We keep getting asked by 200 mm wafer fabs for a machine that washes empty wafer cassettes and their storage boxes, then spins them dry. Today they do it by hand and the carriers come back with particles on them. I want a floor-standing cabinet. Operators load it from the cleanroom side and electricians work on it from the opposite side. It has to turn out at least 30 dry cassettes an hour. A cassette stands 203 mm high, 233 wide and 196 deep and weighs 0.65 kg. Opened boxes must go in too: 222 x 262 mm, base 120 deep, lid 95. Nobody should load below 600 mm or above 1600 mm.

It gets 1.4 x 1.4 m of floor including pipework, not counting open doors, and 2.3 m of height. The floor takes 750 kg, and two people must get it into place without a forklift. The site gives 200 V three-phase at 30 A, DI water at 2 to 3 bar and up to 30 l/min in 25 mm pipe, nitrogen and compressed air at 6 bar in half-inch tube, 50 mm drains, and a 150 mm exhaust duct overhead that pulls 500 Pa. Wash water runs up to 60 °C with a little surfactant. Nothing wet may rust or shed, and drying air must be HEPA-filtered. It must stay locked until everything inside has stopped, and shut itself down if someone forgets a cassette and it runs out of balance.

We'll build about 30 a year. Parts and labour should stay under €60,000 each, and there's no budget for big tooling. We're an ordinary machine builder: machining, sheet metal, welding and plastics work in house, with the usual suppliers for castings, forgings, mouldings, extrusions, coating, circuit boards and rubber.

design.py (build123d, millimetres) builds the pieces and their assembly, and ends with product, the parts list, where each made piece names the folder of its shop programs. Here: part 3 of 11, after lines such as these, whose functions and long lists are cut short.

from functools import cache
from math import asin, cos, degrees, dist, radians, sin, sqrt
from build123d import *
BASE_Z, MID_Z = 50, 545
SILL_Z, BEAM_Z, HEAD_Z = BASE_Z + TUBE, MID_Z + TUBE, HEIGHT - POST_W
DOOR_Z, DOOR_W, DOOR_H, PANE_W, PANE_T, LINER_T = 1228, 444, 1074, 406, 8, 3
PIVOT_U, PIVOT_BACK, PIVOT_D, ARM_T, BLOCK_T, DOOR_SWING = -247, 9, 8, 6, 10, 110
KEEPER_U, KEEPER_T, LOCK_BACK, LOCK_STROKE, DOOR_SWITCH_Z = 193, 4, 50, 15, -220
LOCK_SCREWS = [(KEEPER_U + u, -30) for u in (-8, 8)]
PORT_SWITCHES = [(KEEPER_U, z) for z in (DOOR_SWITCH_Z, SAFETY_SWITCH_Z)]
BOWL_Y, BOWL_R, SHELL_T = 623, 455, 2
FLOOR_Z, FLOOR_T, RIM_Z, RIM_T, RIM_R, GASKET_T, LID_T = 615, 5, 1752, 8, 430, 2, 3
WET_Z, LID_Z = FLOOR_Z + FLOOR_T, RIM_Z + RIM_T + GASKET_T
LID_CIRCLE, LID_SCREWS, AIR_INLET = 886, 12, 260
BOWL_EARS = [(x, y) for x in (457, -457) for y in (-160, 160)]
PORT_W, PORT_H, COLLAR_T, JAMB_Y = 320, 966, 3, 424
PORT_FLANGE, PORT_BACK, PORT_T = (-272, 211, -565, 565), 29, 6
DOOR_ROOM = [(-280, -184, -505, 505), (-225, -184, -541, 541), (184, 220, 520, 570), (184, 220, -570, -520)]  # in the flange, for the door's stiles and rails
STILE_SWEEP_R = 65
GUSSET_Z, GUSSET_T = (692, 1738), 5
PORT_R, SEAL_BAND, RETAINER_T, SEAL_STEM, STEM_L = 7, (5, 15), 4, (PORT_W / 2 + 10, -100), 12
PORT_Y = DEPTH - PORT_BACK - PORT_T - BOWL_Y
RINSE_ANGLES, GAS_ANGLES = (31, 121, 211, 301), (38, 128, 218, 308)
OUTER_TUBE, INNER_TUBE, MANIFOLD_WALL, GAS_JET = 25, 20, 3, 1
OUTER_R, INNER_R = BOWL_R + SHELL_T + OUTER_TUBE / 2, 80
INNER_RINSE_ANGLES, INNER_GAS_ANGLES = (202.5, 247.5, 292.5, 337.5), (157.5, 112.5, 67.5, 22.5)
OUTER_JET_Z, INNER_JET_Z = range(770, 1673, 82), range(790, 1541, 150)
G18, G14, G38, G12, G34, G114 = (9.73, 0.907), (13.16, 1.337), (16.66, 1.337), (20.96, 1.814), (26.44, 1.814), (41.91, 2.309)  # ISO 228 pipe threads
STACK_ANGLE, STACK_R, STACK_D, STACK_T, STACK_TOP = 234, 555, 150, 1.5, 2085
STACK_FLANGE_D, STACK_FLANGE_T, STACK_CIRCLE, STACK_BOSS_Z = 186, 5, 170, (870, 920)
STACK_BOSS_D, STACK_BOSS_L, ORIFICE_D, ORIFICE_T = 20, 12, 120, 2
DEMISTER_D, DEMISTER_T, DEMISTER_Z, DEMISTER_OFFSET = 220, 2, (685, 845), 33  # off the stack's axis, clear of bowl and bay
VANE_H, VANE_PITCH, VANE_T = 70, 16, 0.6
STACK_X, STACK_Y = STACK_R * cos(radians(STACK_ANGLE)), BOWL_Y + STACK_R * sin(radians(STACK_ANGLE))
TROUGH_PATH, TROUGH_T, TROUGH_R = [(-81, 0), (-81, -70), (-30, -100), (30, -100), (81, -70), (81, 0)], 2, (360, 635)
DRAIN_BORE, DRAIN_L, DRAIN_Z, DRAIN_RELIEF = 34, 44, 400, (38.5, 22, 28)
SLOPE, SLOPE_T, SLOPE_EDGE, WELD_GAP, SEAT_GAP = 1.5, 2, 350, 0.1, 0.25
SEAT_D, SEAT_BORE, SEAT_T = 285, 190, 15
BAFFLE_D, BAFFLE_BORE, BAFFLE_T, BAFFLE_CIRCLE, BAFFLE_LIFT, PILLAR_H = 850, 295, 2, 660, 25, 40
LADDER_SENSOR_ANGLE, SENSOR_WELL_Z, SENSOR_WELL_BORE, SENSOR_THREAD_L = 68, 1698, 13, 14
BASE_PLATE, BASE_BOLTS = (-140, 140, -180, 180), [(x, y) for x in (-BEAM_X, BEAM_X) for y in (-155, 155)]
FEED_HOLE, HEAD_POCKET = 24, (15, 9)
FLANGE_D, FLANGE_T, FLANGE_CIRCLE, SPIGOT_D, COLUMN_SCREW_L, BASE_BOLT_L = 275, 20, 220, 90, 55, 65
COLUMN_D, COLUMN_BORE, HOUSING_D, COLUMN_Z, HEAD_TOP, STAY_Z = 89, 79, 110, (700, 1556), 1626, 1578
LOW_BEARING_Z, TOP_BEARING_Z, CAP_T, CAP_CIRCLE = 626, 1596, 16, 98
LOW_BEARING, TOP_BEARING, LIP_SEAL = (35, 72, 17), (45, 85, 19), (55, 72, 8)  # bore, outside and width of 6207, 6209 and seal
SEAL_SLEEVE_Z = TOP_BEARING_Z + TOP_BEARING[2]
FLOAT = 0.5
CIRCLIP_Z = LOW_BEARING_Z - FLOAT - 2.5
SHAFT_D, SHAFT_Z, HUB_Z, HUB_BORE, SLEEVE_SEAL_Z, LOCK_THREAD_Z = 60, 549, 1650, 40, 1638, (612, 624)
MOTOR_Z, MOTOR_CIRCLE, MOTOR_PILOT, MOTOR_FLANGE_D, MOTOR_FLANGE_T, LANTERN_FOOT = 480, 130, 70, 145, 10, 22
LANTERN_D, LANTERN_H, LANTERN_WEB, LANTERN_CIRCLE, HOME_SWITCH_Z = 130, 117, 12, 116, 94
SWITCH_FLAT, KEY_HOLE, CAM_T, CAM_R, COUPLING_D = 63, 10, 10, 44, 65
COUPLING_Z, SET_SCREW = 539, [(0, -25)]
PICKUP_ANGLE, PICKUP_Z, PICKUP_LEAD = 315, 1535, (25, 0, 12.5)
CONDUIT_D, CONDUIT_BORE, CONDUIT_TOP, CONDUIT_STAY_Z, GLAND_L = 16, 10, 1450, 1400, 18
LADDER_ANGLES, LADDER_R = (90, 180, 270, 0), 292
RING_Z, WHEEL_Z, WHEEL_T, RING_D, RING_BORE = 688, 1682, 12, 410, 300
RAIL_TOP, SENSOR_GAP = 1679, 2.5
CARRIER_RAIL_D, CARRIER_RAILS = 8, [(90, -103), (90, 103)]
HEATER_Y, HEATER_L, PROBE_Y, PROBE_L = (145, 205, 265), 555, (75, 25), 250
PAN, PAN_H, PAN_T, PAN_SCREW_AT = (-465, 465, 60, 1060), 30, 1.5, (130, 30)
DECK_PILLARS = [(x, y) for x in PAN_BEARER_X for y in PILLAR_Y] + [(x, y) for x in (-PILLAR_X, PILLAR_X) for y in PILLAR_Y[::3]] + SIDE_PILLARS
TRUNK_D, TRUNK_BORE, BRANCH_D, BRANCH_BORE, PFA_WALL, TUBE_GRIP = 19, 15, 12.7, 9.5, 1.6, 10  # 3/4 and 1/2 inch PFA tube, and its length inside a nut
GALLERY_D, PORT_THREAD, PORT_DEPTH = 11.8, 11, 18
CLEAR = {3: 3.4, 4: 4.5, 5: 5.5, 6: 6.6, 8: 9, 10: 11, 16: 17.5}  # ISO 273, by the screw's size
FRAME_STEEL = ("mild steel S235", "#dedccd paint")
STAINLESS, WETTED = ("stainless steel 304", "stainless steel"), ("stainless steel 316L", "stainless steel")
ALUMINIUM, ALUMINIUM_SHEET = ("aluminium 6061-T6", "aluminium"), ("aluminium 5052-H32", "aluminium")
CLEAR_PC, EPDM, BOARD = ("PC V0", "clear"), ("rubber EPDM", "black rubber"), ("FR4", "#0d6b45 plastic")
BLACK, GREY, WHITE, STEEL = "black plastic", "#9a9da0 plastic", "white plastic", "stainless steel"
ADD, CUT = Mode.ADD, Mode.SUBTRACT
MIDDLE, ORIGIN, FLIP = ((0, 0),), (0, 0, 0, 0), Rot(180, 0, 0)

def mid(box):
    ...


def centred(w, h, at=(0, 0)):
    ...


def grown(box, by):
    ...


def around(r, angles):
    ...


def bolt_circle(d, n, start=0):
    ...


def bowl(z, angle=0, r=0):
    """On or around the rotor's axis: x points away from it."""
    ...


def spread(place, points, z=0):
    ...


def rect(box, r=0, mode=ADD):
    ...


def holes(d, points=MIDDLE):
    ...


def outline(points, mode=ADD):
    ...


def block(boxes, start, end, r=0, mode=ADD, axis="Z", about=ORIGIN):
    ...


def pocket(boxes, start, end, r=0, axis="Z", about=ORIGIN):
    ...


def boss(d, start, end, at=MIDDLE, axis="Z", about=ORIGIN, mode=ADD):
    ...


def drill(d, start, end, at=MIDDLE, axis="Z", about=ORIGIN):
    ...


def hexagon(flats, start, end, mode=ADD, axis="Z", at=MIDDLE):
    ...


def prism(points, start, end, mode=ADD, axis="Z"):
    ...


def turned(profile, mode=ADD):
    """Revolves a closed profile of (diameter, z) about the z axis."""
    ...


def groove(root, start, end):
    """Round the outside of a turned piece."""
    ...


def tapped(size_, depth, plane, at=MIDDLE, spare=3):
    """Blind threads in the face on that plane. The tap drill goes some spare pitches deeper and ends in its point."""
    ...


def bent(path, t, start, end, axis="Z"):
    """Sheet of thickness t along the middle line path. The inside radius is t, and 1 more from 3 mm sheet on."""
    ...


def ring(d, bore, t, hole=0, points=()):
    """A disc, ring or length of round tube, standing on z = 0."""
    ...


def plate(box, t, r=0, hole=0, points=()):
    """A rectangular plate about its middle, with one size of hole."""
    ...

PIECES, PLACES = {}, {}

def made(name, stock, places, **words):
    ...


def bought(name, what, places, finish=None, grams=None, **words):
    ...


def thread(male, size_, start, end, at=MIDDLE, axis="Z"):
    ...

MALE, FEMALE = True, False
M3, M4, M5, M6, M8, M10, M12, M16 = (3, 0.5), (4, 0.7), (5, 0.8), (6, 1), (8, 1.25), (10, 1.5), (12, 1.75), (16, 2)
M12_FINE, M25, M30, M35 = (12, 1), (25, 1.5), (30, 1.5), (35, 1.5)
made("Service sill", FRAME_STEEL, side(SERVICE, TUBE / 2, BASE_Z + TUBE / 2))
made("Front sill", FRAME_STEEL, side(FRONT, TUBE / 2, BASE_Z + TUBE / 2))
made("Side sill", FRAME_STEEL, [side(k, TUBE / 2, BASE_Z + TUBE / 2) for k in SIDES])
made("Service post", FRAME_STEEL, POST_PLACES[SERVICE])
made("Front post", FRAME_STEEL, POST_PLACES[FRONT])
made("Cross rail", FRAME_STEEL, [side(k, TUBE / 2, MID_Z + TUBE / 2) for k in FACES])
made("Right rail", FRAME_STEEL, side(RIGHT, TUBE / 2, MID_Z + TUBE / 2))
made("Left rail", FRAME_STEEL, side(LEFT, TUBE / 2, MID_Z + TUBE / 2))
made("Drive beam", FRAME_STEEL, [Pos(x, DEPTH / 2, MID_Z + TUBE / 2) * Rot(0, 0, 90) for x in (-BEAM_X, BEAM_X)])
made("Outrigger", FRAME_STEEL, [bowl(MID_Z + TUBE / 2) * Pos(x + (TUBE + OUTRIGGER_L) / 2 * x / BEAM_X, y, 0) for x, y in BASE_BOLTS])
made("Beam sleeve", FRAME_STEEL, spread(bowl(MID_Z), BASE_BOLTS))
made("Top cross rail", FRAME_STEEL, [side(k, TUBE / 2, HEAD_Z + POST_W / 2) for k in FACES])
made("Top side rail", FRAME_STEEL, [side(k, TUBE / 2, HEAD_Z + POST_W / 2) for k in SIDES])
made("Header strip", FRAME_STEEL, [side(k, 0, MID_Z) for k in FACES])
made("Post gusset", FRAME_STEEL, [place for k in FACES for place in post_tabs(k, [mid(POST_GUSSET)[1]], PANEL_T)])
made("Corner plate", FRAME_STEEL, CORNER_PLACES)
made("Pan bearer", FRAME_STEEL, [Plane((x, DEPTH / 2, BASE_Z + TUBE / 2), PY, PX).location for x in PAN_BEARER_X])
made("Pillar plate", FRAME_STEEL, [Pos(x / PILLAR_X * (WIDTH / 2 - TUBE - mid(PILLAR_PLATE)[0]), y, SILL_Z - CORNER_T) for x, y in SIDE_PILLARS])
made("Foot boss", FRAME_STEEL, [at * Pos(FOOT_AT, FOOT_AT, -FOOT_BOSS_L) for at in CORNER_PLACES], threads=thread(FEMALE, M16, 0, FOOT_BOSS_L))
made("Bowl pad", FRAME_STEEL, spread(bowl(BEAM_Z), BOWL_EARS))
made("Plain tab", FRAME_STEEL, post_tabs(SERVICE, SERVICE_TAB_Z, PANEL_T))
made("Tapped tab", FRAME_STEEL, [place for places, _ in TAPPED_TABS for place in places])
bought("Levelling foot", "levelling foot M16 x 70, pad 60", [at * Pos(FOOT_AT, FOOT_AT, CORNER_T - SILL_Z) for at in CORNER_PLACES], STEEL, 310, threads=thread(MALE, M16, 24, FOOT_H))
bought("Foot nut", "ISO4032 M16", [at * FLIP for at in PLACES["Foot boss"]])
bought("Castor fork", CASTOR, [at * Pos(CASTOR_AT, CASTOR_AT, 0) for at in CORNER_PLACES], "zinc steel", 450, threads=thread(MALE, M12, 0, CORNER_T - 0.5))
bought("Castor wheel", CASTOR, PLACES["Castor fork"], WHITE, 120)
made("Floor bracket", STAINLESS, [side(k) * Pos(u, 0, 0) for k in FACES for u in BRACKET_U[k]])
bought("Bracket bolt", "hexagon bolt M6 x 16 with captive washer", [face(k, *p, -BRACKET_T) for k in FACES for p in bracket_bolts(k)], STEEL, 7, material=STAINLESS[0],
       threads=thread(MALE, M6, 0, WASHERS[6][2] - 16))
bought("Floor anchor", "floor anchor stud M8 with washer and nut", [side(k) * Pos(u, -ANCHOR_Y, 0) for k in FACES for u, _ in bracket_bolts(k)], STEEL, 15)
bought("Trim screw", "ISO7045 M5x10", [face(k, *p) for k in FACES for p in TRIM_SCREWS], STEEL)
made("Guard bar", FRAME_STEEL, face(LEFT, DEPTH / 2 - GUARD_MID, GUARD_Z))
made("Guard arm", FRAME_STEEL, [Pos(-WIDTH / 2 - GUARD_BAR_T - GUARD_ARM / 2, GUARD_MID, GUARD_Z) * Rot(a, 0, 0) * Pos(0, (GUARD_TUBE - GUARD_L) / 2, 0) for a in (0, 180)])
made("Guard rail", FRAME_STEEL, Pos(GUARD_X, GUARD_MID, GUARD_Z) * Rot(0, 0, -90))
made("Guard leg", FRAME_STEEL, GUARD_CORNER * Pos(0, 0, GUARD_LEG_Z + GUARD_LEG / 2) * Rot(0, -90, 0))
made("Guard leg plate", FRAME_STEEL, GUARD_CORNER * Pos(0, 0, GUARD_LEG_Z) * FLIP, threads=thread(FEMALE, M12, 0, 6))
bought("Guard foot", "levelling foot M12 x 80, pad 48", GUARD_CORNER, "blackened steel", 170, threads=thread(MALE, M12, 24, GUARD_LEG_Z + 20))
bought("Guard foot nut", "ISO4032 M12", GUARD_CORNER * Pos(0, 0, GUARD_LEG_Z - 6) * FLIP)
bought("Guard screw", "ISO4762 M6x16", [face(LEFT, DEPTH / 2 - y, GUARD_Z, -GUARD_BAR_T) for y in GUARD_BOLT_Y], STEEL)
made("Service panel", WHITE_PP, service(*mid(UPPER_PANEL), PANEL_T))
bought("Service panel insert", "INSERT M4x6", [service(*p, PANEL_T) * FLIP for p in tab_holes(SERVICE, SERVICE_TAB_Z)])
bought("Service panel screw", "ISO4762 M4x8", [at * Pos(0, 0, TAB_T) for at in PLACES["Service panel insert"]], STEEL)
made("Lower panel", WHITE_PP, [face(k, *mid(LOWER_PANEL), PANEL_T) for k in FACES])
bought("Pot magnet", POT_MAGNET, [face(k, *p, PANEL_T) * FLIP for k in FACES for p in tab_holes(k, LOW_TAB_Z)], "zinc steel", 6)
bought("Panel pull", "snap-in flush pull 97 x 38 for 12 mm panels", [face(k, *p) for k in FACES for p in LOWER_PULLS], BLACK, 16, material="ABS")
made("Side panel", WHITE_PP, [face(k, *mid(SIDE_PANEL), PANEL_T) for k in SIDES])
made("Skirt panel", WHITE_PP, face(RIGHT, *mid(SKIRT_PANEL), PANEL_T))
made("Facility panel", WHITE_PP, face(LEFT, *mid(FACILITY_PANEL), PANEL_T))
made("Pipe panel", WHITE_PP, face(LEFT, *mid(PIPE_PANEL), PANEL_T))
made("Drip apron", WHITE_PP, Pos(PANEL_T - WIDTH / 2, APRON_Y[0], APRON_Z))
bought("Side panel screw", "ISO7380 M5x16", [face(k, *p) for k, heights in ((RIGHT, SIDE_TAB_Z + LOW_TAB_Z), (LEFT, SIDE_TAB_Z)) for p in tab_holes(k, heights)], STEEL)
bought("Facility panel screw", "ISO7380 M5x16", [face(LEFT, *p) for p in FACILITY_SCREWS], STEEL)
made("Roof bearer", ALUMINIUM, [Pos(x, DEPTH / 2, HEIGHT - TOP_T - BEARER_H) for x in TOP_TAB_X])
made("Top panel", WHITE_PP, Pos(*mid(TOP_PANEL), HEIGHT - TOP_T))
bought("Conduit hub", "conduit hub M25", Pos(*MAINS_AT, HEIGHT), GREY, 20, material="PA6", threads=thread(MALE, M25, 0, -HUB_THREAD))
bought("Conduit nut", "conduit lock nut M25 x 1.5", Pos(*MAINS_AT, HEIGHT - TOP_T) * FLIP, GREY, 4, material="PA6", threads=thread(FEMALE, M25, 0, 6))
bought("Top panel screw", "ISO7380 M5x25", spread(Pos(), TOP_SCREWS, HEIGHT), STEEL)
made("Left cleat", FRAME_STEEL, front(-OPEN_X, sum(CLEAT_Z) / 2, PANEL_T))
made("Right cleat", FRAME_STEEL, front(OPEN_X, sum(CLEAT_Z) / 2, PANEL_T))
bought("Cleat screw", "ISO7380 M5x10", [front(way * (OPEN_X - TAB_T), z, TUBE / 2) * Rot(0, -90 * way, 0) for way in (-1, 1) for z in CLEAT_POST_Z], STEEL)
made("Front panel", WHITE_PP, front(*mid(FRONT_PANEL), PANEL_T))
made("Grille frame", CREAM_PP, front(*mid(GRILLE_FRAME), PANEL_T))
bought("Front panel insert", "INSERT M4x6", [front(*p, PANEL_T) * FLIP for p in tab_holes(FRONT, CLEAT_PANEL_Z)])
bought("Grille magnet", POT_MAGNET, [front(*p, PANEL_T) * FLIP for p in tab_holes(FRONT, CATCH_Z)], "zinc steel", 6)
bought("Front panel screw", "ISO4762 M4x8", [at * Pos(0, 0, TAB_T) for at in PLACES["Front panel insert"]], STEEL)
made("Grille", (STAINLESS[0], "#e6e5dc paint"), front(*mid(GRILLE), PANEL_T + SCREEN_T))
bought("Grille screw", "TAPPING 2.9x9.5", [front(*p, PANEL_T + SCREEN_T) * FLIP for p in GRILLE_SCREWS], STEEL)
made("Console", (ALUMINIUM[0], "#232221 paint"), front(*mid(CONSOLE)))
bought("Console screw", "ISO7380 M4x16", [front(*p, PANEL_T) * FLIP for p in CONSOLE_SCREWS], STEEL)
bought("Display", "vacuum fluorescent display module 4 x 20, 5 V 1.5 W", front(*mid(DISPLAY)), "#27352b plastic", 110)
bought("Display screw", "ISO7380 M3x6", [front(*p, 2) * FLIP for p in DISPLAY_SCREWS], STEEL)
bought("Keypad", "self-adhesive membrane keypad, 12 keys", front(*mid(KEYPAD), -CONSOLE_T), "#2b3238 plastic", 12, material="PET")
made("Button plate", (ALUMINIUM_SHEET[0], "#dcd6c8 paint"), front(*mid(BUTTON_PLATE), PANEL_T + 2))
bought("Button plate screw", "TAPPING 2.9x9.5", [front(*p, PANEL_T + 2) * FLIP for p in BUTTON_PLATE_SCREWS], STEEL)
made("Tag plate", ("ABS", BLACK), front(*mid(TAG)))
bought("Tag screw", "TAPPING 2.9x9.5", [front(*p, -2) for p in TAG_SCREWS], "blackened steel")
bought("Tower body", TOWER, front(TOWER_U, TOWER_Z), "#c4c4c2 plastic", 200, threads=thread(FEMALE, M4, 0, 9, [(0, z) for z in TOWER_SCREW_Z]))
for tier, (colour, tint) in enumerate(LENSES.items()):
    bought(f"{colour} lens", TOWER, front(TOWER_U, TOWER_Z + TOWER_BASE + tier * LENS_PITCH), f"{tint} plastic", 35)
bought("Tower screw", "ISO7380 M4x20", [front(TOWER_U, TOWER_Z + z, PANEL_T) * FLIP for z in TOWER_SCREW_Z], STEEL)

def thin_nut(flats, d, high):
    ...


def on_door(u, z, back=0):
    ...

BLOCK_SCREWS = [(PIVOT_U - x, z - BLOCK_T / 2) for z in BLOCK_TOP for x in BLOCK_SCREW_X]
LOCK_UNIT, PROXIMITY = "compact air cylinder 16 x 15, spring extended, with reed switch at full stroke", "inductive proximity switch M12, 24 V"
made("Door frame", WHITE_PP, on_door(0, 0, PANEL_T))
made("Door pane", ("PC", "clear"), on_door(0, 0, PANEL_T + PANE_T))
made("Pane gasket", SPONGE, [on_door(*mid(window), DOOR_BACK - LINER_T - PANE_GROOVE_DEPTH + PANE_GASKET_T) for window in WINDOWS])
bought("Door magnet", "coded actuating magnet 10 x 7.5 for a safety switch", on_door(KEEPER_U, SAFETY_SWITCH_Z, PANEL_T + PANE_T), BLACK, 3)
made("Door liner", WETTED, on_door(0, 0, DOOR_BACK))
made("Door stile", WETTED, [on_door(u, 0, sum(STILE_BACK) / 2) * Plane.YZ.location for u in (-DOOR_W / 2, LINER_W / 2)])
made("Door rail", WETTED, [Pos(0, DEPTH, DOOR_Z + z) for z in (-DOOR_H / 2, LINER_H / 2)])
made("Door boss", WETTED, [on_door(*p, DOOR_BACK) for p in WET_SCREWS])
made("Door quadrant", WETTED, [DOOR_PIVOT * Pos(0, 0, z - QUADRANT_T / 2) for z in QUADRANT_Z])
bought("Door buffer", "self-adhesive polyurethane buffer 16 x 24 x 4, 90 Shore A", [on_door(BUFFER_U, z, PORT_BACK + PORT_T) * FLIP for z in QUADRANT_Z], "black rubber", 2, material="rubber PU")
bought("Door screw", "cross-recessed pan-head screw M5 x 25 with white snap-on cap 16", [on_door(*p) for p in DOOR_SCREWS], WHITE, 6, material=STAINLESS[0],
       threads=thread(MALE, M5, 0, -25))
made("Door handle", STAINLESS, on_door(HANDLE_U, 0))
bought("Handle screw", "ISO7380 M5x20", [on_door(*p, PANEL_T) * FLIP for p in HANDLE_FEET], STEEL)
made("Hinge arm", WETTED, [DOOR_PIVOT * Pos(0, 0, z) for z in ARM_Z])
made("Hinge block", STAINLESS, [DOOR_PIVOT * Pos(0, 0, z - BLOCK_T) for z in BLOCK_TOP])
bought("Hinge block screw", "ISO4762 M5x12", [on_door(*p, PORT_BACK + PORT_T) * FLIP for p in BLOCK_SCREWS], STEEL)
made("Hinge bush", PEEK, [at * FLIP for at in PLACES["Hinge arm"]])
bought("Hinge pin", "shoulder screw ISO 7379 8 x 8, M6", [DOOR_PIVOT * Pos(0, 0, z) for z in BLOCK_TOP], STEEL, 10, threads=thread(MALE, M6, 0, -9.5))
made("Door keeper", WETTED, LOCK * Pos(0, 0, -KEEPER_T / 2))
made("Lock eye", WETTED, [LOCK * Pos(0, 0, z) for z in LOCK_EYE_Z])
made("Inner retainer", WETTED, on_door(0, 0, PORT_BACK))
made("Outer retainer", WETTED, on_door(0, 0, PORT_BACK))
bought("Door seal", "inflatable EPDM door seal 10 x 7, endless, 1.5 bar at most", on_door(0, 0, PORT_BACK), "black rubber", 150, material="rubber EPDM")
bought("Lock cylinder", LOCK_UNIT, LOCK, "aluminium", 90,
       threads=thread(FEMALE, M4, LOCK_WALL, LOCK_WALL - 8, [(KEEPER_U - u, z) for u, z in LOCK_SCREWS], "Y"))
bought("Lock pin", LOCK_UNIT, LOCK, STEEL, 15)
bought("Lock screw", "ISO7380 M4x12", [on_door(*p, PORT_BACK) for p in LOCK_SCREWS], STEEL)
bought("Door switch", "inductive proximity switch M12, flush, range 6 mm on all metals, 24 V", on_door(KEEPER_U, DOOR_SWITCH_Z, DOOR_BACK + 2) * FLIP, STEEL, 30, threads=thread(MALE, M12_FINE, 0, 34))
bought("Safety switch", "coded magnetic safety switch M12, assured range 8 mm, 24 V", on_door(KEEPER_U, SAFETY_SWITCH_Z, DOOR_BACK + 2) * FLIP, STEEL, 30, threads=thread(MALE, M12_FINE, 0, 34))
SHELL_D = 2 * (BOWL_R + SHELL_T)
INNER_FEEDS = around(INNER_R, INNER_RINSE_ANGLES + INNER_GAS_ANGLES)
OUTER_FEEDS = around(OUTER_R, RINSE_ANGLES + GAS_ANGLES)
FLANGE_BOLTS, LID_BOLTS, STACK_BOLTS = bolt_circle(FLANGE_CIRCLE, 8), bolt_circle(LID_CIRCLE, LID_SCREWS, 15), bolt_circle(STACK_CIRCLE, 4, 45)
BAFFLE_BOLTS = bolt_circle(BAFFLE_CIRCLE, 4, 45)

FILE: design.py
def make_sensor_nut():
    return thin_nut(19, M12_FINE[0], 6)


PORT_ANGLE = degrees(asin((PORT_W / 2 + COLLAR_T) / BOWL_R))
PORT_CUT = [DOOR_Z + way * (PORT_H / 2 + COLLAR_T) - WET_Z for way in (-1, 1)]
JET_WINDOWS = {18: RINSE_ANGLES, 6: GAS_ANGLES}


def make_bowl_shell():
    with BuildPart() as part:
        with BuildSketch():
            Circle(SHELL_D / 2)
            holes(2 * BOWL_R)
        extrude(amount=RIM_Z - WET_Z)
        prism([(0, 0), *around(2 * BOWL_R, (90 - PORT_ANGLE, 90 + PORT_ANGLE))], *PORT_CUT, CUT)
        for d, angles in JET_WINDOWS.items():
            with Locations(*[Rot(0, 0, a) * Pos(BOWL_R, 0, z - WET_Z) * Rot(0, 90, 0) for a in angles for z in OUTER_JET_Z]):
                Cylinder(d / 2, 4 * SHELL_T, mode=CUT)
    return part.part


def make_bowl_rim():
    with BuildPart() as part:
        with BuildSketch():
            Circle(SHELL_D / 2)
            holes(2 * RIM_R)
            holes(6, LID_BOLTS)
            holes(8, bolt_circle(LID_CIRCLE, 3, 30))  # for eye bolts
        extrude(amount=RIM_T)
    return part.part


def make_lid_gasket():
    return ring(SHELL_D, 2 * RIM_R, GASKET_T, CLEAR[6], LID_BOLTS)


def make_port_sill():
    with BuildPart() as part:
        with BuildSketch():
            rect((-PORT_W / 2 - COLLAR_T, PORT_W / 2 + COLLAR_T, JAMB_Y - PORT_Y, 0))
            holes(2 * BOWL_R, [(0, -PORT_Y)])
        extrude(amount=COLLAR_T)
    return part.part


def make_port_jamb():
    return plate(centred(PORT_H, PORT_Y - JAMB_Y), COLLAR_T)


def make_port_gusset():
    """Carries a hinge block's load from the port flange into the shell, round the sweep of the door's stile."""
    inner, outer = PORT_W / 2 + COLLAR_T, -PORT_FLANGE[0] - 8
    with BuildPart() as part:
        with BuildSketch():
            rect((inner, outer, -PORT_Y / 2, 0))
            holes(2 * STILE_SWEEP_R, [(-PIVOT_U, PORT_BACK + PORT_T - PIVOT_BACK)])
            rect((-DOOR_ROOM[1][0], outer, -PORT_Y / 2, 0))
            holes(SHELL_D, [(0, -PORT_Y)])
        extrude(amount=GUSSET_T)
    return part.part


def make_port_flange():
    with BuildPart() as part:
        with BuildSketch():
            rect(PORT_FLANGE, 8)
            rect(centred(PORT_W, PORT_H), 3, CUT)
            for room in DOOR_ROOM:
                rect(room, 4, CUT)
            rect(centred(40, KEEPER_T + 4, (KEEPER_U + 7.5, 0)), 2, CUT)
            holes(CLEAR[5], BLOCK_SCREWS + [SEAL_STEM])
            holes(CLEAR[4], LOCK_SCREWS)
            holes(12, PORT_SWITCHES)
        extrude(amount=PORT_T)
    return part.part


def manifold(across, length, jet, heights):
    """Square tube standing on z = 0, with a row of jets in its +x wall."""
    with BuildPart() as part:
        with BuildSketch():
            RectangleRounded(across, across, MANIFOLD_WALL)
            rect(grown(centred(across, across), -MANIFOLD_WALL), 0, CUT)
        extrude(amount=length)
        drill(jet, 0, across, [(0, z) for z in heights], "X")
    return part.part


OUTER_TOP, FLANGE_Z = OUTER_JET_Z[-1] + 30, WET_Z + SEAT_T
INNER_Z = FLANGE_Z + FLANGE_T


def make_outer_rinse_manifold():
    return manifold(OUTER_TUBE, OUTER_TOP - WET_Z, G18[0], [z - WET_Z for z in OUTER_JET_Z])


def make_outer_gas_manifold():
    return manifold(OUTER_TUBE, OUTER_TOP - WET_Z, GAS_JET, [z - WET_Z for z in OUTER_JET_Z])


def make_inner_rinse_manifold():
    return manifold(INNER_TUBE, STAY_Z - INNER_Z, G18[0], [z - INNER_Z for z in INNER_JET_Z])


def make_inner_gas_manifold():
    return manifold(INNER_TUBE, STAY_Z - INNER_Z, GAS_JET, [z - INNER_Z for z in INNER_JET_Z])


def make_manifold_cap():
    return plate(centred(OUTER_TUBE, OUTER_TUBE), MANIFOLD_WALL, MANIFOLD_WALL)


def make_nozzle():
    with BuildPart() as part:
        turned([(0, -6), (G18[0], -6), (G18[0], 5), (7, 7), (0, 7)])
        hexagon(11, 0, 5)
        turned([(0, -6), (5, -6), (5, 3), (1, 5), (1, 7), (0, 7)], CUT)
    return part.part


FITTING_H, LONG_FITTING_H = 22, 100
TUBE_FITTINGS = {  # by the tube's outside diameter: piece, thread, bore, nut, hexagon
    6: ("Small fitting", G14, 4, 12, 17), 10: ("Distributor fitting", G14, 7.5, 16, 17),
    BRANCH_D: ("Branch fitting", G38, BRANCH_BORE, 20, 22), TRUNK_D: ("Pump fitting", G12, TRUNK_BORE, 26, 27)}


def make_hose_fitting(tube=10, high=FITTING_H):
    _, (d, _), bore, nut, flats = TUBE_FITTINGS[tube]
    with BuildPart() as part:
        turned([(bore, -8), (d, -8), (d, 0), (nut, 0), (nut, high), (bore, high)])
        hexagon(flats, 0, 6)
        drill(bore, 0, 6)
        if tube >= BRANCH_D:
            drill(tube, high - TUBE_GRIP, high)
    return part.part


def make_column_fitting():
    return make_hose_fitting(high=LONG_FITTING_H)


def make_outflow_trough():
    with BuildPart() as part:
        bent(TROUGH_PATH, TROUGH_T, TROUGH_R[0] - STACK_R, TROUGH_R[1] - STACK_R, "X")
        drill(DRAIN_BORE, -110, -90)
    return part.part


def make_outflow_end():
    with BuildPart() as part:
        with BuildSketch():
            outline([(u + u / abs(u), v and v - TROUGH_T) for u, v in TROUGH_PATH])
        extrude(amount=TROUGH_T)
    return part.part


def make_drain_stub():
    with BuildPart() as part:
        turned([(DRAIN_BORE, 0), (39, 0), (G114[0], 1.5), (G114[0], DRAIN_L), (DRAIN_BORE, DRAIN_L)])
        groove(*DRAIN_RELIEF)
    return part.part


STACK_Z = WET_Z + GASKET_T + STACK_FLANGE_T


def make_stack_riser():
    return ring(STACK_D, STACK_D - 2 * STACK_T, DEMISTER_Z[0] - STACK_Z)


def make_demister_end():
    with BuildPart() as part:
        with BuildSketch():
            Circle(DEMISTER_D / 2 + DEMISTER_T)
            holes(STACK_D - 2 * STACK_T, [(DEMISTER_OFFSET, 0)])
        extrude(amount=DEMISTER_T)
    return part.part


def make_demister_shell():
    """Slows 400 m3/h to 3 m/s. What the vanes catch runs back down the riser's wall to the drain."""
    return ring(DEMISTER_D, DEMISTER_D - 2 * DEMISTER_T, DEMISTER_Z[1] - DEMISTER_Z[0] - 2 * DEMISTER_T)


def make_demister_vanes():
    """Chevron blades in a band, with no straight way through."""
    d, half = DEMISTER_D - 2 * DEMISTER_T - 2 * WELD_GAP, VANE_H / 2
    blade = [(-0.75 * VANE_PITCH, -half), (0.75 * VANE_PITCH, 0), (-0.75 * VANE_PITCH, half)]
    with BuildPart() as part:
        with BuildSketch(Plane.XZ), GridLocations(VANE_PITCH, 0, int(d / VANE_PITCH) + 1, 1):
            outline(blade + [(x + VANE_T, z) for x, z in blade[::-1]])
        extrude(amount=d / 2, both=True)
        Cylinder(d / 2 - 0.5, VANE_H, mode=Mode.INTERSECT)
        with BuildSketch():
            Circle(d / 2)
            holes(d - 2)
        extrude(amount=half, both=True)
    return part.part


def make_exhaust_stack():
    with BuildPart() as part:
        with BuildSketch():
            Circle(STACK_D / 2)
            holes(STACK_D - 2 * STACK_T)
        extrude(amount=STACK_TOP - DEMISTER_Z[1])
        drill(STACK_BOSS_D, -STACK_D, 0, [(0, z - DEMISTER_Z[1]) for z in STACK_BOSS_Z], "X")
    return part.part


def make_stack_flange():
    return ring(STACK_FLANGE_D, STACK_D - 2 * STACK_T, STACK_FLANGE_T, CLEAR[6], STACK_BOLTS)


def make_stack_gasket():
    return ring(STACK_FLANGE_D, STACK_D - 2 * STACK_T, GASKET_T, CLEAR[6], STACK_BOLTS)


def make_stack_boss():
    return ring(STACK_BOSS_D, G14[0], STACK_BOSS_L)


def make_stack_orifice():
    """The fall of pressure across it proves the flow of drying air: 80 Pa at 400 m3/h."""
    return ring(STACK_D - 2 * STACK_T - 2 * WELD_GAP, ORIFICE_D, ORIFICE_T)


def pillar(high):
    with BuildPart() as part:
        boss(16, 0, high)
        chamfer(part.edges().sort_by(Axis.Z)[-1], 0.5)
        tapped(M6, 14, Plane.XY.offset(high))
    return part.part


def make_pillar():
    return pillar(PILLAR_H)


def make_short_pillar():
    return pillar(BAFFLE_LIFT)


def make_baffle():
    return ring(BAFFLE_D, BAFFLE_BORE, BAFFLE_T, CLEAR[6], BAFFLE_BOLTS)


def make_temperature_probe():
    with BuildPart() as part:
        turned([(0, -PROBE_L), (4.5, -PROBE_L), (4.5, -8), (G14[0], -8), (G14[0], 0), (10, 0), (10, 22), (0, 22)])
        hexagon(17, 0, 6)
    return part.part


OUTWARD, INWARD = Rot(0, 90, 0), Rot(0, -90, 0)
NOZZLE, FITTING, PROBE = "PVDF fan spray nozzle G1/8, 0.3 l/min at 3 bar", "PFA flare fitting G1/4 for 10 mm tube", "thermocouple probe K 4.5 x 250, G1/4"
NOZZLE_WORDS = {"material": "PVDF", "threads": thread(MALE, G18, 0, -6)}
FITTING_WORDS = {"material": "PFA", "threads": thread(MALE, G14, 0, -8)}
DRAIN_TOP = FLOOR_Z + TROUGH_PATH[2][1] - TROUGH_T / 2
ON_SLOPE = bowl(WET_Z, STACK_ANGLE, SLOPE_EDGE) * Rot(0, SLOPE, 0) * Pos(-SLOPE_EDGE, 0, SLOPE_T)
SENSOR_AT, = around(dist((-LADDER_R, 0), CARRIER_RAILS[0]), [LADDER_SENSOR_ANGLE])

made("Bowl floor", WETTED, bowl(FLOOR_Z))
made("Column seat", WETTED, bowl(WET_Z))
made("Sloped floor", WETTED, ON_SLOPE * Pos(0, 0, -SLOPE_T))
made("Bowl shell", WETTED, bowl(WET_Z))
made("Bowl rim", WETTED, bowl(RIM_Z))
made("Sensor well", WETTED, bowl(SENSOR_WELL_Z) * Pos(*SENSOR_AT), threads=thread(FEMALE, M12_FINE, 0, SENSOR_THREAD_L))
bought("Ladder sensor", "inductive proximity switch M12, one-piece 316L case, IP69K, 100 C, range 6 mm, 24 V", bowl(RAIL_TOP + SENSOR_GAP) * Pos(*SENSOR_AT), STEEL, 30,
       threads=thread(MALE, M12_FINE, 0, 34))
bought("Sensor nut", "sealing lock nut M12 x 1, 316L with PTFE ring", PLACES["Sensor well"][0] * FLIP, STEEL, 7, threads=thread(FEMALE, M12_FINE, 0, 6))
bought("Bowl screw", "ISO4762 M6x20", spread(bowl(WET_Z), BOWL_EARS), STEEL)
made("Port sill", WETTED, [bowl(z) * Pos(0, PORT_Y, 0) for z in (DOOR_Z - PORT_H / 2 - COLLAR_T, DOOR_Z + PORT_H / 2)])
made("Port jamb", WETTED, [bowl(DOOR_Z) * Pos(x, (PORT_Y + JAMB_Y) / 2, 0) * OUTWARD for x in (-PORT_W / 2 - COLLAR_T, PORT_W / 2)])
made("Port gusset", WETTED, [bowl(z) * Pos(0, PORT_Y, 0) for z in GUSSET_Z])
made("Port flange", WETTED, on_door(0, 0, PORT_BACK + PORT_T), threads=thread(FEMALE, M12_FINE, 0, PORT_T, PORT_SWITCHES))
made("Outer rinse manifold", WETTED, [bowl(WET_Z, a, OUTER_R) * Rot(0, 0, 180) for a in RINSE_ANGLES])
made("Outer gas manifold", WETTED, [bowl(WET_Z, a, OUTER_R) * Rot(0, 0, 180) for a in GAS_ANGLES])
made("Manifold cap", WETTED, [bowl(OUTER_TOP, a, OUTER_R) for a in RINSE_ANGLES + GAS_ANGLES])
bought("Outer nozzle", NOZZLE, [bowl(z, a, SHELL_D / 2) * INWARD for a in RINSE_ANGLES for z in OUTER_JET_Z], WHITE, 2, **NOZZLE_WORDS)
bought("Floor fitting", FITTING, [at * FLIP for at in spread(bowl(FLOOR_Z), OUTER_FEEDS)], WHITE, 9, **FITTING_WORDS)
made("Outflow trough", WETTED, bowl(FLOOR_Z, STACK_ANGLE, STACK_R))
made("Outflow end", WETTED, [bowl(FLOOR_Z, STACK_ANGLE, r) * Plane.YZ.location for r in (TROUGH_R[0] - TROUGH_T, TROUGH_R[1])])
made("Drain stub", WETTED, Pos(STACK_X, STACK_Y, DRAIN_TOP - DRAIN_L), threads=thread(MALE, G114, 0, DRAIN_RELIEF[1]))
made("Stack gasket", EPDM, bowl(WET_Z, STACK_ANGLE, STACK_R))
made("Stack flange", WETTED, bowl(WET_Z + GASKET_T, STACK_ANGLE, STACK_R))
made("Stack riser", WETTED, Pos(STACK_X, STACK_Y, STACK_Z))
DEMISTER = Pos(STACK_X - DEMISTER_OFFSET, STACK_Y)
made("Demister end", WETTED, [DEMISTER * Pos(0, 0, z) for z in (DEMISTER_Z[0], DEMISTER_Z[1] - DEMISTER_T)])
made("Demister shell", WETTED, DEMISTER * Pos(0, 0, DEMISTER_Z[0] + DEMISTER_T))
bought("Demister vanes", "chevron mist eliminator 216 x 70, 316L, for 2 to 4.5 m/s upward", DEMISTER * Pos(0, 0, sum(DEMISTER_Z) / 2), STEEL, 1100, material=WETTED[0])
made("Exhaust stack", WETTED, Pos(STACK_X, STACK_Y, DEMISTER_Z[1]))
made("Stack boss", WETTED, [Pos(STACK_X - STACK_D / 2 + 3, STACK_Y, z) * INWARD for z in STACK_BOSS_Z])
made("Stack orifice", WETTED, Pos(STACK_X, STACK_Y, sum(STACK_BOSS_Z) / 2))
bought("Stack fitting", "PFA compression fitting G1/4 for 6 mm tube", [at * Pos(0, 0, STACK_BOSS_L) for at in PLACES["Stack boss"]], WHITE, 7, **FITTING_WORDS)
bought("Stack screw", "ISO4762 M6x12", spread(bowl(STACK_Z, STACK_ANGLE, STACK_R), STACK_BOLTS), STEEL)

made("Pillar", WETTED, spread(Pos(), DECK_PILLARS, SILL_Z + PAN_T))
made("Baffle pillar", WETTED, spread(ON_SLOPE, BAFFLE_BOLTS))
made("Baffle", WETTED, ON_SLOPE * Pos(0, 0, BAFFLE_LIFT))
bought("Baffle screw", "ISO7380 M6x12", spread(ON_SLOPE, BAFFLE_BOLTS, BAFFLE_LIFT + BAFFLE_T), STEEL)


# ---------------------------------------------------------------- column and drive

LANTERN_BOLTS, MOTOR_BOLTS, CAP_BOLTS = bolt_circle(LANTERN_CIRCLE, 4, 45), bolt_circle(MOTOR_CIRCLE, 4, 45), bolt_circle(CAP_CIRCLE, 6)
BASE_T, SWITCH_SEAT = FLOOR_Z - BEAM_Z, centred(40, 24, (0, HOME_SWITCH_Z))
PICKUP_R = COLUMN_D / 2 + BAFFLE_LIFT
CONDUIT_R, GLAND_THREAD = PICKUP_R + PICKUP_LEAD[2], (12, 1.5)
CONDUIT_AT, = around(CONDUIT_R, [PICKUP_ANGLE])


def make_base_plate():
    with BuildPart() as part:
        with BuildSketch():
            rect(BASE_PLATE, 10)
            holes(SPIGOT_D)
            holes(FEED_HOLE, INNER_FEEDS)
            holes(10, FLANGE_BOLTS + BASE_BOLTS)
            holes(CLEAR[8], LANTERN_BOLTS)
            holes(CLEAR[8], [CONDUIT_AT])
        extrude(amount=BASE_T)
        drill(LANTERN_D, 0, MOTOR_Z + LANTERN_H - BEAM_Z)
        drill(HEAD_POCKET[0], BASE_T - HEAD_POCKET[1], BASE_T, LANTERN_BOLTS)
    return part.part


def make_motor_lantern():
    """The motor is screwed on from below, and its coupling hub and the spider pass the pilot bore. A key reaches the set screws through the two side holes."""
    outside, spigot, shoulder = LANTERN_D + 2, LANTERN_D - 0.06, LANTERN_H - 4
    with BuildPart() as part:
        turned([(MOTOR_PILOT, 1), (MOTOR_PILOT + 2, 0), (MOTOR_FLANGE_D - 1, 0), (MOTOR_FLANGE_D, 0.5), (MOTOR_FLANGE_D, LANTERN_FOOT),
                (outside, LANTERN_FOOT), (outside, shoulder), (spigot, shoulder), (spigot, LANTERN_H - 0.5), (spigot - 1, LANTERN_H),
                (100, LANTERN_H), (100, LANTERN_WEB), (MOTOR_PILOT, LANTERN_WEB)])
        tapped(M6, 14, FLIP, MOTOR_BOLTS)
        tapped(M8, 19, Plane.XY.offset(LANTERN_H), LANTERN_BOLTS)
        drill(KEY_HOLE, -LANTERN_D, 0, [(0, COUPLING_Z - MOTOR_Z + way * SET_SCREW[0][1]) for way in (-1, 1)], "X")
        pocket(SWITCH_SEAT, -LANTERN_D, -SWITCH_FLAT, axis="Y")
        drill(12, -LANTERN_D, 0, [mid(SWITCH_SEAT)], "Y")
    return part.part


def make_home_cam():
    """Its lobe stands at the home switch when the first ladder faces the port."""
    with BuildPart() as part:
        with BuildSketch():
            rect((0, CAM_R, -8, 8))
            Circle(CAM_R, mode=Mode.INTERSECT)
            Circle(CAM_R - 4)
            holes(COUPLING_D + 0.4)
        extrude(amount=CAM_T)
        drill(5, 0, CAM_R, [(0, CAM_T / 2)], "X")
    return part.part


def make_motor_case():
    with BuildPart() as part:
        turned([(0, -285), (100, -285), (104, -250), (120, -250), (120, -90), (112, -90), (112, 0), (MOTOR_PILOT - 0.04, 0), (MOTOR_PILOT - 0.04, 4), (24.1, 4), (24.1, -30), (0, -30)])
        block(centred(44, 40, (0, -215)), 50, 85, 4, axis="X")
        turned([(112, -MOTOR_FLANGE_T), (MOTOR_FLANGE_D, -MOTOR_FLANGE_T), (MOTOR_FLANGE_D, 0), (112, 0)])
        drill(CLEAR[6], -MOTOR_FLANGE_T, 0, MOTOR_BOLTS)
    return part.part


def make_motor_shaft():
    with BuildPart() as part:
        boss(24, -30, 49)
        block(centred(8, 28, (0, 33)), 8, 15, 3.9, axis="X")
    return part.part


def jaws(angles, width, start, end, mode=ADD):
    for a in angles:
        prism([*around(17, (a + width / 2, a - width / 2)), *around(32, (a - width / 2, a, a + width / 2))], start, end, mode)


def coupling_hub(bore, first_jaw):
    with BuildPart() as part:
        turned([(bore, -42), (COUPLING_D, -42), (COUPLING_D, -9), (bore, -9)])
        pocket((0, bore / 2 + 3.3, -4, 4), -42, -9)
        drill(6, -33, 0, SET_SCREW, "X")
        jaws([first_jaw + a for a in (0, 120, 240)], 36, -9, 7)
    return part.part


def make_motor_coupling_hub():
    return coupling_hub(24, 0)


def make_shaft_coupling_hub():
    return coupling_hub(30, 60)


def make_coupling_spider():
    with BuildPart() as part:
        boss(62, -9, 9)
        drill(22, -9, 9)
        for a in range(0, 360, 60):
            prism([*around(16.8, (a + 18, a - 18)), *around(36, (a - 18, a + 18))], -9, 9, CUT)
    return part.part


FLANGE_GROOVE = (249, 257, 2.3)  # for the O-ring: inner and outer diameter, depth


def make_column_flange():
    inner, outer, deep = FLANGE_GROOVE
    with BuildPart() as part:
        turned([(SPIGOT_D, 0), (FLANGE_D, 0), (FLANGE_D, FLANGE_T - 4), (FLANGE_D - 8, FLANGE_T), (SPIGOT_D + 2, FLANGE_T), (SPIGOT_D, FLANGE_T - 1)])
        turned([(inner, 0), (outer, 0), (outer, deep), (inner, deep)], CUT)
        drill(CLEAR[10], 0, FLANGE_T, FLANGE_BOLTS)
        drill(G14[0], 0, FLANGE_T, INNER_FEEDS)
        drill(CONDUIT_BORE, 0, FLANGE_T, [CONDUIT_AT])
    return part.part


CIRCLIP_GROOVE = (75, CIRCLIP_Z - INNER_Z, CIRCLIP_Z + 2.65 - INNER_Z)  # DIN 472


def make_column_foot():
    """About its shoulder on the flange. The 6207 bearing floats between a shoulder and a circlip; its seat and the head's are bored in line after welding."""
    _, bore, wide = LOW_BEARING
    top, seat, spigot, plug = COLUMN_Z[0] - INNER_Z, LOW_BEARING_Z + wide + FLOAT - INNER_Z, SPIGOT_D - 0.05, COLUMN_BORE - 0.4
    end = FLOOR_Z - 8 - INNER_Z
    with BuildPart() as part:
        turned([(bore + 2, end), (spigot - 2, end), (spigot, end + 1), (spigot, 0), (HOUSING_D, 0), (HOUSING_D, top - 25), (COLUMN_D, top),
                (plug, top), (plug, top + 7), (plug - 2, top + 8), (65, top + 8), (65, seat), (bore, seat), (bore, end + 2)])
        drill(*CIRCLIP_GROOVE)
    return part.part


def make_column_tube():
    return ring(COLUMN_D, COLUMN_BORE, COLUMN_Z[1] - COLUMN_Z[0])


def flange_bolt(length):
    with BuildPart() as part:
        turned([(0, -length), (M10[0], -length), (M10[0], 0), (22, 0), (22, 1.5), (14, 3), (0, 3)])
        hexagon(15, 0, 9)
    return part.part


def make_column_screw():
    """Its flange bears steel on steel, and the ring let into it seals the hole."""
    return flange_bolt(COLUMN_SCREW_L)


def make_base_bolt():
    return flange_bolt(BASE_BOLT_L)


def make_column_head():
    """About its shoulder on the tube. The 6209 bearing carries the rotor's weight."""
    top, seat, bore, plug = HEAD_TOP - COLUMN_Z[1], TOP_BEARING_Z - COLUMN_Z[1], TOP_BEARING[1], COLUMN_BORE - 0.4
    with BuildPart() as part:
        turned([(70, -8), (plug - 2, -8), (plug, -7), (plug, 0), (COLUMN_D, 0), (HOUSING_D, 16), (HOUSING_D, top), (bore + 1.5, top), (bore, top - 2.5),
                (bore, seat), (77, seat), (77, seat - 4), (70, seat - 4)])
        tapped(M5, 12, Plane.XY.offset(top), CAP_BOLTS)
    return part.part


def make_manifold_stay():
    return ring(2 * INNER_R + INNER_TUBE + 10, HOUSING_D + 0.4, 4)


CAP_GROOVE = (81, -7.5, -4.2)  # for the O-ring: root diameter, from, to


def make_bearing_cap():
    """Its spigot holds the top bearing's outer ring down, and its bore carries the lip seal."""
    spigot, nose, seat, floor = TOP_BEARING[1] - 0.06, SEAL_SLEEVE_Z - HEAD_TOP, LIP_SEAL[1], CAP_T - LIP_SEAL[2] - 1
    with BuildPart() as part:
        turned([(77, nose), (spigot - 1, nose), (spigot, nose + 1), (spigot, 0), (HOUSING_D, 0), (HOUSING_D, CAP_T - 0.5), (HOUSING_D - 1, CAP_T),
                (seat + 1, CAP_T), (seat, CAP_T - 1), (seat, floor), (58, floor), (58, nose + 2), (77, nose + 2)])
        groove(*CAP_GROOVE)
        drill(CLEAR[5], 0, CAP_T, CAP_BOLTS)
    return part.part


def make_seal_sleeve():
    """The lip seal's track, with chromium oxide on its outside, 0.2 thick when ground to size. The hub clamps it on the top bearing's inner ring."""
    bore, d, length = TOP_BEARING[0], LIP_SEAL[0], HUB_Z - SEAL_SLEEVE_Z
    with BuildPart() as part:
        turned([(bore + 1.5, 0), (d, 0), (d, length - 3), (d - 1.5, length), (bore, length), (bore, 2.5)])
    return part.part


HUB_KEY, DRIVE_KEY = (12, 8, 32, HUB_Z + 20, 15), (8, 7, 25, SHAFT_Z + 17, 11)  # DIN 6885: width, height, length, z, radius of the seat


SHAFT_TOP, LOW_SHOULDER_Z = WHEEL_Z + WHEEL_T - 2, LOW_BEARING_Z + LOW_BEARING[2]
SHAFT_SEATS = [  # diameter, from, to: coupling, low bearing, top bearing, seal sleeve, hub
    (30, SHAFT_Z, LOCK_THREAD_Z[0]), (LOW_BEARING[0], LOW_BEARING_Z, LOW_SHOULDER_Z), (TOP_BEARING[0], TOP_BEARING_Z, SEAL_SLEEVE_Z),
    (TOP_BEARING[0] - 0.03, SEAL_SLEEVE_Z, HUB_Z - 3), (HUB_BORE - 0.03, HUB_Z - 3, SHAFT_TOP)]
SHAFT_GROOVES = [  # root diameter, from, to: reliefs for the thread and the grinding wheel, and the O-ring's groove
    (29.4, LOCK_THREAD_Z[0] - 2.5, LOCK_THREAD_Z[0]), (32.7, LOCK_THREAD_Z[1], LOW_BEARING_Z + 1), (34.4, LOW_SHOULDER_Z - 2, LOW_SHOULDER_Z),
    (44.4, TOP_BEARING_Z, TOP_BEARING_Z + 2), (41.8, SLEEVE_SEAL_Z - 1.35, SLEEVE_SEAL_Z + 1.35), (39.4, HUB_Z - 3, HUB_Z - 0.5)]


def make_rotor_shaft():
    """Thick between the bearings: with the braced cage, the outriggers and the post gussets, the loaded machine's first critical speed is about 460 rpm."""
    (coupling, _, nut_z), (low, *_), (top, *_), (sleeve, _, neck_z), (hub, *_) = SHAFT_SEATS
    steps = [(0, SHAFT_Z), (coupling - 2, SHAFT_Z), (coupling, SHAFT_Z + 1), (coupling, nut_z), (low - 2, nut_z), (low, nut_z + 1), (low, LOW_SHOULDER_Z),
             (44, LOW_SHOULDER_Z), (44, LOW_SHOULDER_Z + 10), (SHAFT_D, LOW_SHOULDER_Z + 24), (SHAFT_D, TOP_BEARING_Z - 10), (54, TOP_BEARING_Z - 5),
             (54, TOP_BEARING_Z), (top, TOP_BEARING_Z), (top, SEAL_SLEEVE_Z), (sleeve, SEAL_SLEEVE_Z), (sleeve, neck_z - 2), (sleeve - 1.5, neck_z),
             (hub, neck_z), (hub, SHAFT_TOP - 2), (hub - 2, SHAFT_TOP), (0, SHAFT_TOP)]
    with BuildPart() as part:
        turned([(d, z - SHAFT_Z) for d, z in steps])
        for root, start, end in SHAFT_GROOVES:
            groove(root, start - SHAFT_Z, end - SHAFT_Z)
        tapped(M12, 26, Plane.XY.offset(SHAFT_TOP - SHAFT_Z))
        for w, _, length, z, seat in (HUB_KEY, DRIVE_KEY):
            with BuildSketch(Plane.YZ.offset(seat)), Locations((0, z - SHAFT_Z)):
                SlotOverall(length, w, rotation=90)
            extrude(amount=SHAFT_D / 2, mode=CUT)
    return part.part


def key(w, h, length, *_):
    with BuildPart() as part:
        with BuildSketch(Plane.YZ):
            SlotOverall(length, w, rotation=90)
        extrude(amount=h)
    return part.part


def make_hub_key():
    return key(*HUB_KEY)


def make_drive_key():
    return key(*DRIVE_KEY)


def make_top_bearing_inner():
    return ring(57.8, 45, 19)


def make_top_bearing_outer():
    return ring(85, 58.4, 19)


def make_low_bearing_inner():
    return ring(46.8, 35, 17)


def make_low_bearing_outer():
    return ring(72, 47.4, 17)


def make_circlip():
    with BuildPart() as part:
        with BuildSketch():
            Circle(75 / 2)
            holes(63)
            holes(3, around(34.5, (-18, 18)))
            rect((0, 40, -7, 7), 0, CUT)
        extrude(amount=2.5)
    return part.part


def make_low_locknut():
    d, outside, high = M35[0], 52, 8
    with BuildPart() as part:
        turned([(d, 0), (d + 9, 0), (outside, 2.5), (outside, high), (d, high)])
        pocket([centred(5, 5, at) for at in bolt_circle(outside, 4)], 0, high)
    return part.part


def make_shaft_seal():
    """The lip is drawn free, and presses on the seal sleeve."""
    with BuildPart() as part:
        turned([(72.04, 0), (72.04, 8), (57, 8), (54.4, 3), (54.4, 2), (58, 2), (60, 6), (68, 6), (68, 0)])
    return part.part


def make_vibration_pickup():
    """Senses along z, which lies level at the top of the column: one missing cassette gives 11 mm/s or more there, and the monitor trips at 4."""
    with BuildPart() as part:
        turned([(0, -8), (6, -8), (6, 0), (22, 0), (22, 24), (10, 24), (10, 28), (0, 28)])
        hexagon(5, 25, 28, CUT)
        boss(10, 0, PICKUP_LEAD[0], [PICKUP_LEAD[1:]], "X")
    return part.part


def make_pickup_conduit():
    """Takes the pickup's cable dry through the bowl."""
    high = CONDUIT_TOP - INNER_Z
    with BuildPart() as part:
        boss(CONDUIT_D, 0, high)
        drill(CONDUIT_BORE, 0, high)
        tapped(GLAND_THREAD, PORT_THREAD, Plane.XY.offset(high))
    return part.part


def make_conduit_stay():
    """About the column's axis."""
    with BuildPart() as part:
        with BuildSketch():
            rect((0, CONDUIT_R + 14, -14, 14), 8)
            holes(COLUMN_D)
            holes(CONDUIT_D + 2 * WELD_GAP, [(CONDUIT_R, 0)])
        extrude(amount=4)
    return part.part


def make_pickup_gland():
    with BuildPart() as part:
        turned([(0, -8), (GLAND_THREAD[0], -8), (GLAND_THREAD[0], 0), (15, 0), (15, GLAND_L - 3), (11, GLAND_L), (0, GLAND_L)])
        hexagon(17, 0, 4)
        drill(4.8, -8, GLAND_L)
    return part.part


MOTOR = "brushless gear motor 200 V 750 W with resolver, spring-applied brake 5 N m 24 V 11 W and 5:1 planetary gearbox, 300 rpm, 22 N m"
COUPLING = "jaw coupling size 28 with keyed hubs 24 and 30"
made("Base plate", ("aluminium 6061-T6", "aluminium"), bowl(BEAM_Z))
bought("Base bolt", "hexagon flange bolt DIN 6921 M10 x 65, A4-80", spread(bowl(MID_Z) * FLIP, BASE_BOLTS), STEEL, 58,
       material=WETTED[0], threads=thread(MALE, M10, 26 - BASE_BOLT_L, -BASE_BOLT_L))
made("Motor lantern", ALUMINIUM, bowl(MOTOR_Z), threads=thread(FEMALE, M12_FINE, -SWITCH_FLAT, -50, [(0, HOME_SWITCH_Z)], "Y"))
bought("Lantern screw", "ISO4762 M8x25", spread(bowl(FLOOR_Z - HEAD_POCKET[1]), LANTERN_BOLTS), STEEL)
bought("Motor case", MOTOR, bowl(MOTOR_Z), "#1e1f22 paint", 12300)
bought("Motor shaft", MOTOR, bowl(MOTOR_Z), "steel", 290)
bought("Motor screw", "ISO4762 M6x22", spread(bowl(MOTOR_Z - MOTOR_FLANGE_T) * FLIP, MOTOR_BOLTS), STEEL)
bought("Motor coupling hub", COUPLING, bowl(COUPLING_Z), "steel", 780, threads=thread(FEMALE, M6, -32, -12, SET_SCREW, "X"))
bought("Coupling spider", COUPLING, bowl(COUPLING_Z), "#c0281e plastic", 25)
bought("Shaft coupling hub", COUPLING, bowl(COUPLING_Z) * FLIP, "steel", 720, threads=thread(FEMALE, M6, -32, -15, SET_SCREW, "X"))
bought("Set screw", "ISO4026 M6x16", [bowl(COUPLING_Z + way * SET_SCREW[0][1], 180, shaft / 2 + 16) * OUTWARD for way, shaft in ((1, 24), (-1, 30))])
made("Home cam", (FRAME_STEEL[0], "zinc steel"), bowl(MOTOR_Z + HOME_SWITCH_Z - CAM_T / 2, -90))
bought("Cam screw", "ISO4026 M5x10", bowl(MOTOR_Z + HOME_SWITCH_Z, -90, COUPLING_D / 2 + 10) * OUTWARD)
bought("Home switch", PROXIMITY, bowl(MOTOR_Z + HOME_SWITCH_Z, -90, CAM_R + 1.5) * OUTWARD, STEEL, 30, threads=thread(MALE, M12_FINE, 0, 34))
bought("Switch nut", "lock nut M12 x 1", [*[on_door(*p, PORT_BACK + PORT_T) * FLIP for p in PORT_SWITCHES],
                                          bowl(MOTOR_Z + HOME_SWITCH_Z, -90, SWITCH_FLAT) * OUTWARD], STEEL, 4, threads=thread(FEMALE, M12_FINE, 0, 4))
made("Pickup boss", WETTED, bowl(PICKUP_Z, PICKUP_ANGLE, COLUMN_D / 2) * OUTWARD)
bought("Vibration pickup", "side-exit vibration transmitter 4-20 mA, 25 mm/s, from 2 Hz, welded 316L case IP68, captive M6 bolt", bowl(PICKUP_Z, PICKUP_ANGLE, PICKUP_R) * OUTWARD, STEEL, 90,
       threads=thread(MALE, M6, 0, -8))
made("Pickup conduit", WETTED, bowl(INNER_Z, PICKUP_ANGLE, CONDUIT_R))
made("Conduit stay", WETTED, bowl(CONDUIT_STAY_Z, PICKUP_ANGLE))
bought("Pickup gland", "cable gland M12 x 1.5, 316L with FKM seals, IP68", bowl(CONDUIT_TOP, PICKUP_ANGLE, CONDUIT_R), STEEL, 18, threads=thread(MALE, GLAND_THREAD, 0, -8))
made("Column flange", WETTED, bowl(FLANGE_Z))
made("Column foot", WETTED, bowl(INNER_Z))
made("Column tube", WETTED, bowl(COLUMN_Z[0]))
made("Column head", WETTED, bowl(COLUMN_Z[1]))
made("Inner rinse manifold", WETTED, [bowl(INNER_Z, a, INNER_R) for a in INNER_RINSE_ANGLES])
made("Inner gas manifold", WETTED, [bowl(INNER_Z, a, INNER_R) for a in INNER_GAS_ANGLES])
made("Manifold stay", WETTED, bowl(STAY_Z))
bought("Inner nozzle", NOZZLE, [bowl(z, a, INNER_R + INNER_TUBE / 2) * OUTWARD for a in INNER_RINSE_ANGLES for z in INNER_JET_Z], WHITE, 2, **NOZZLE_WORDS)
bought("Column fitting", f"long {FITTING}", [at * FLIP for at in spread(bowl(FLANGE_Z), INNER_FEEDS)], WHITE, 32, **FITTING_WORDS)
bought("Column seal", "ORING 250x3", bowl(FLANGE_Z + 1.15), material="rubber EPDM")
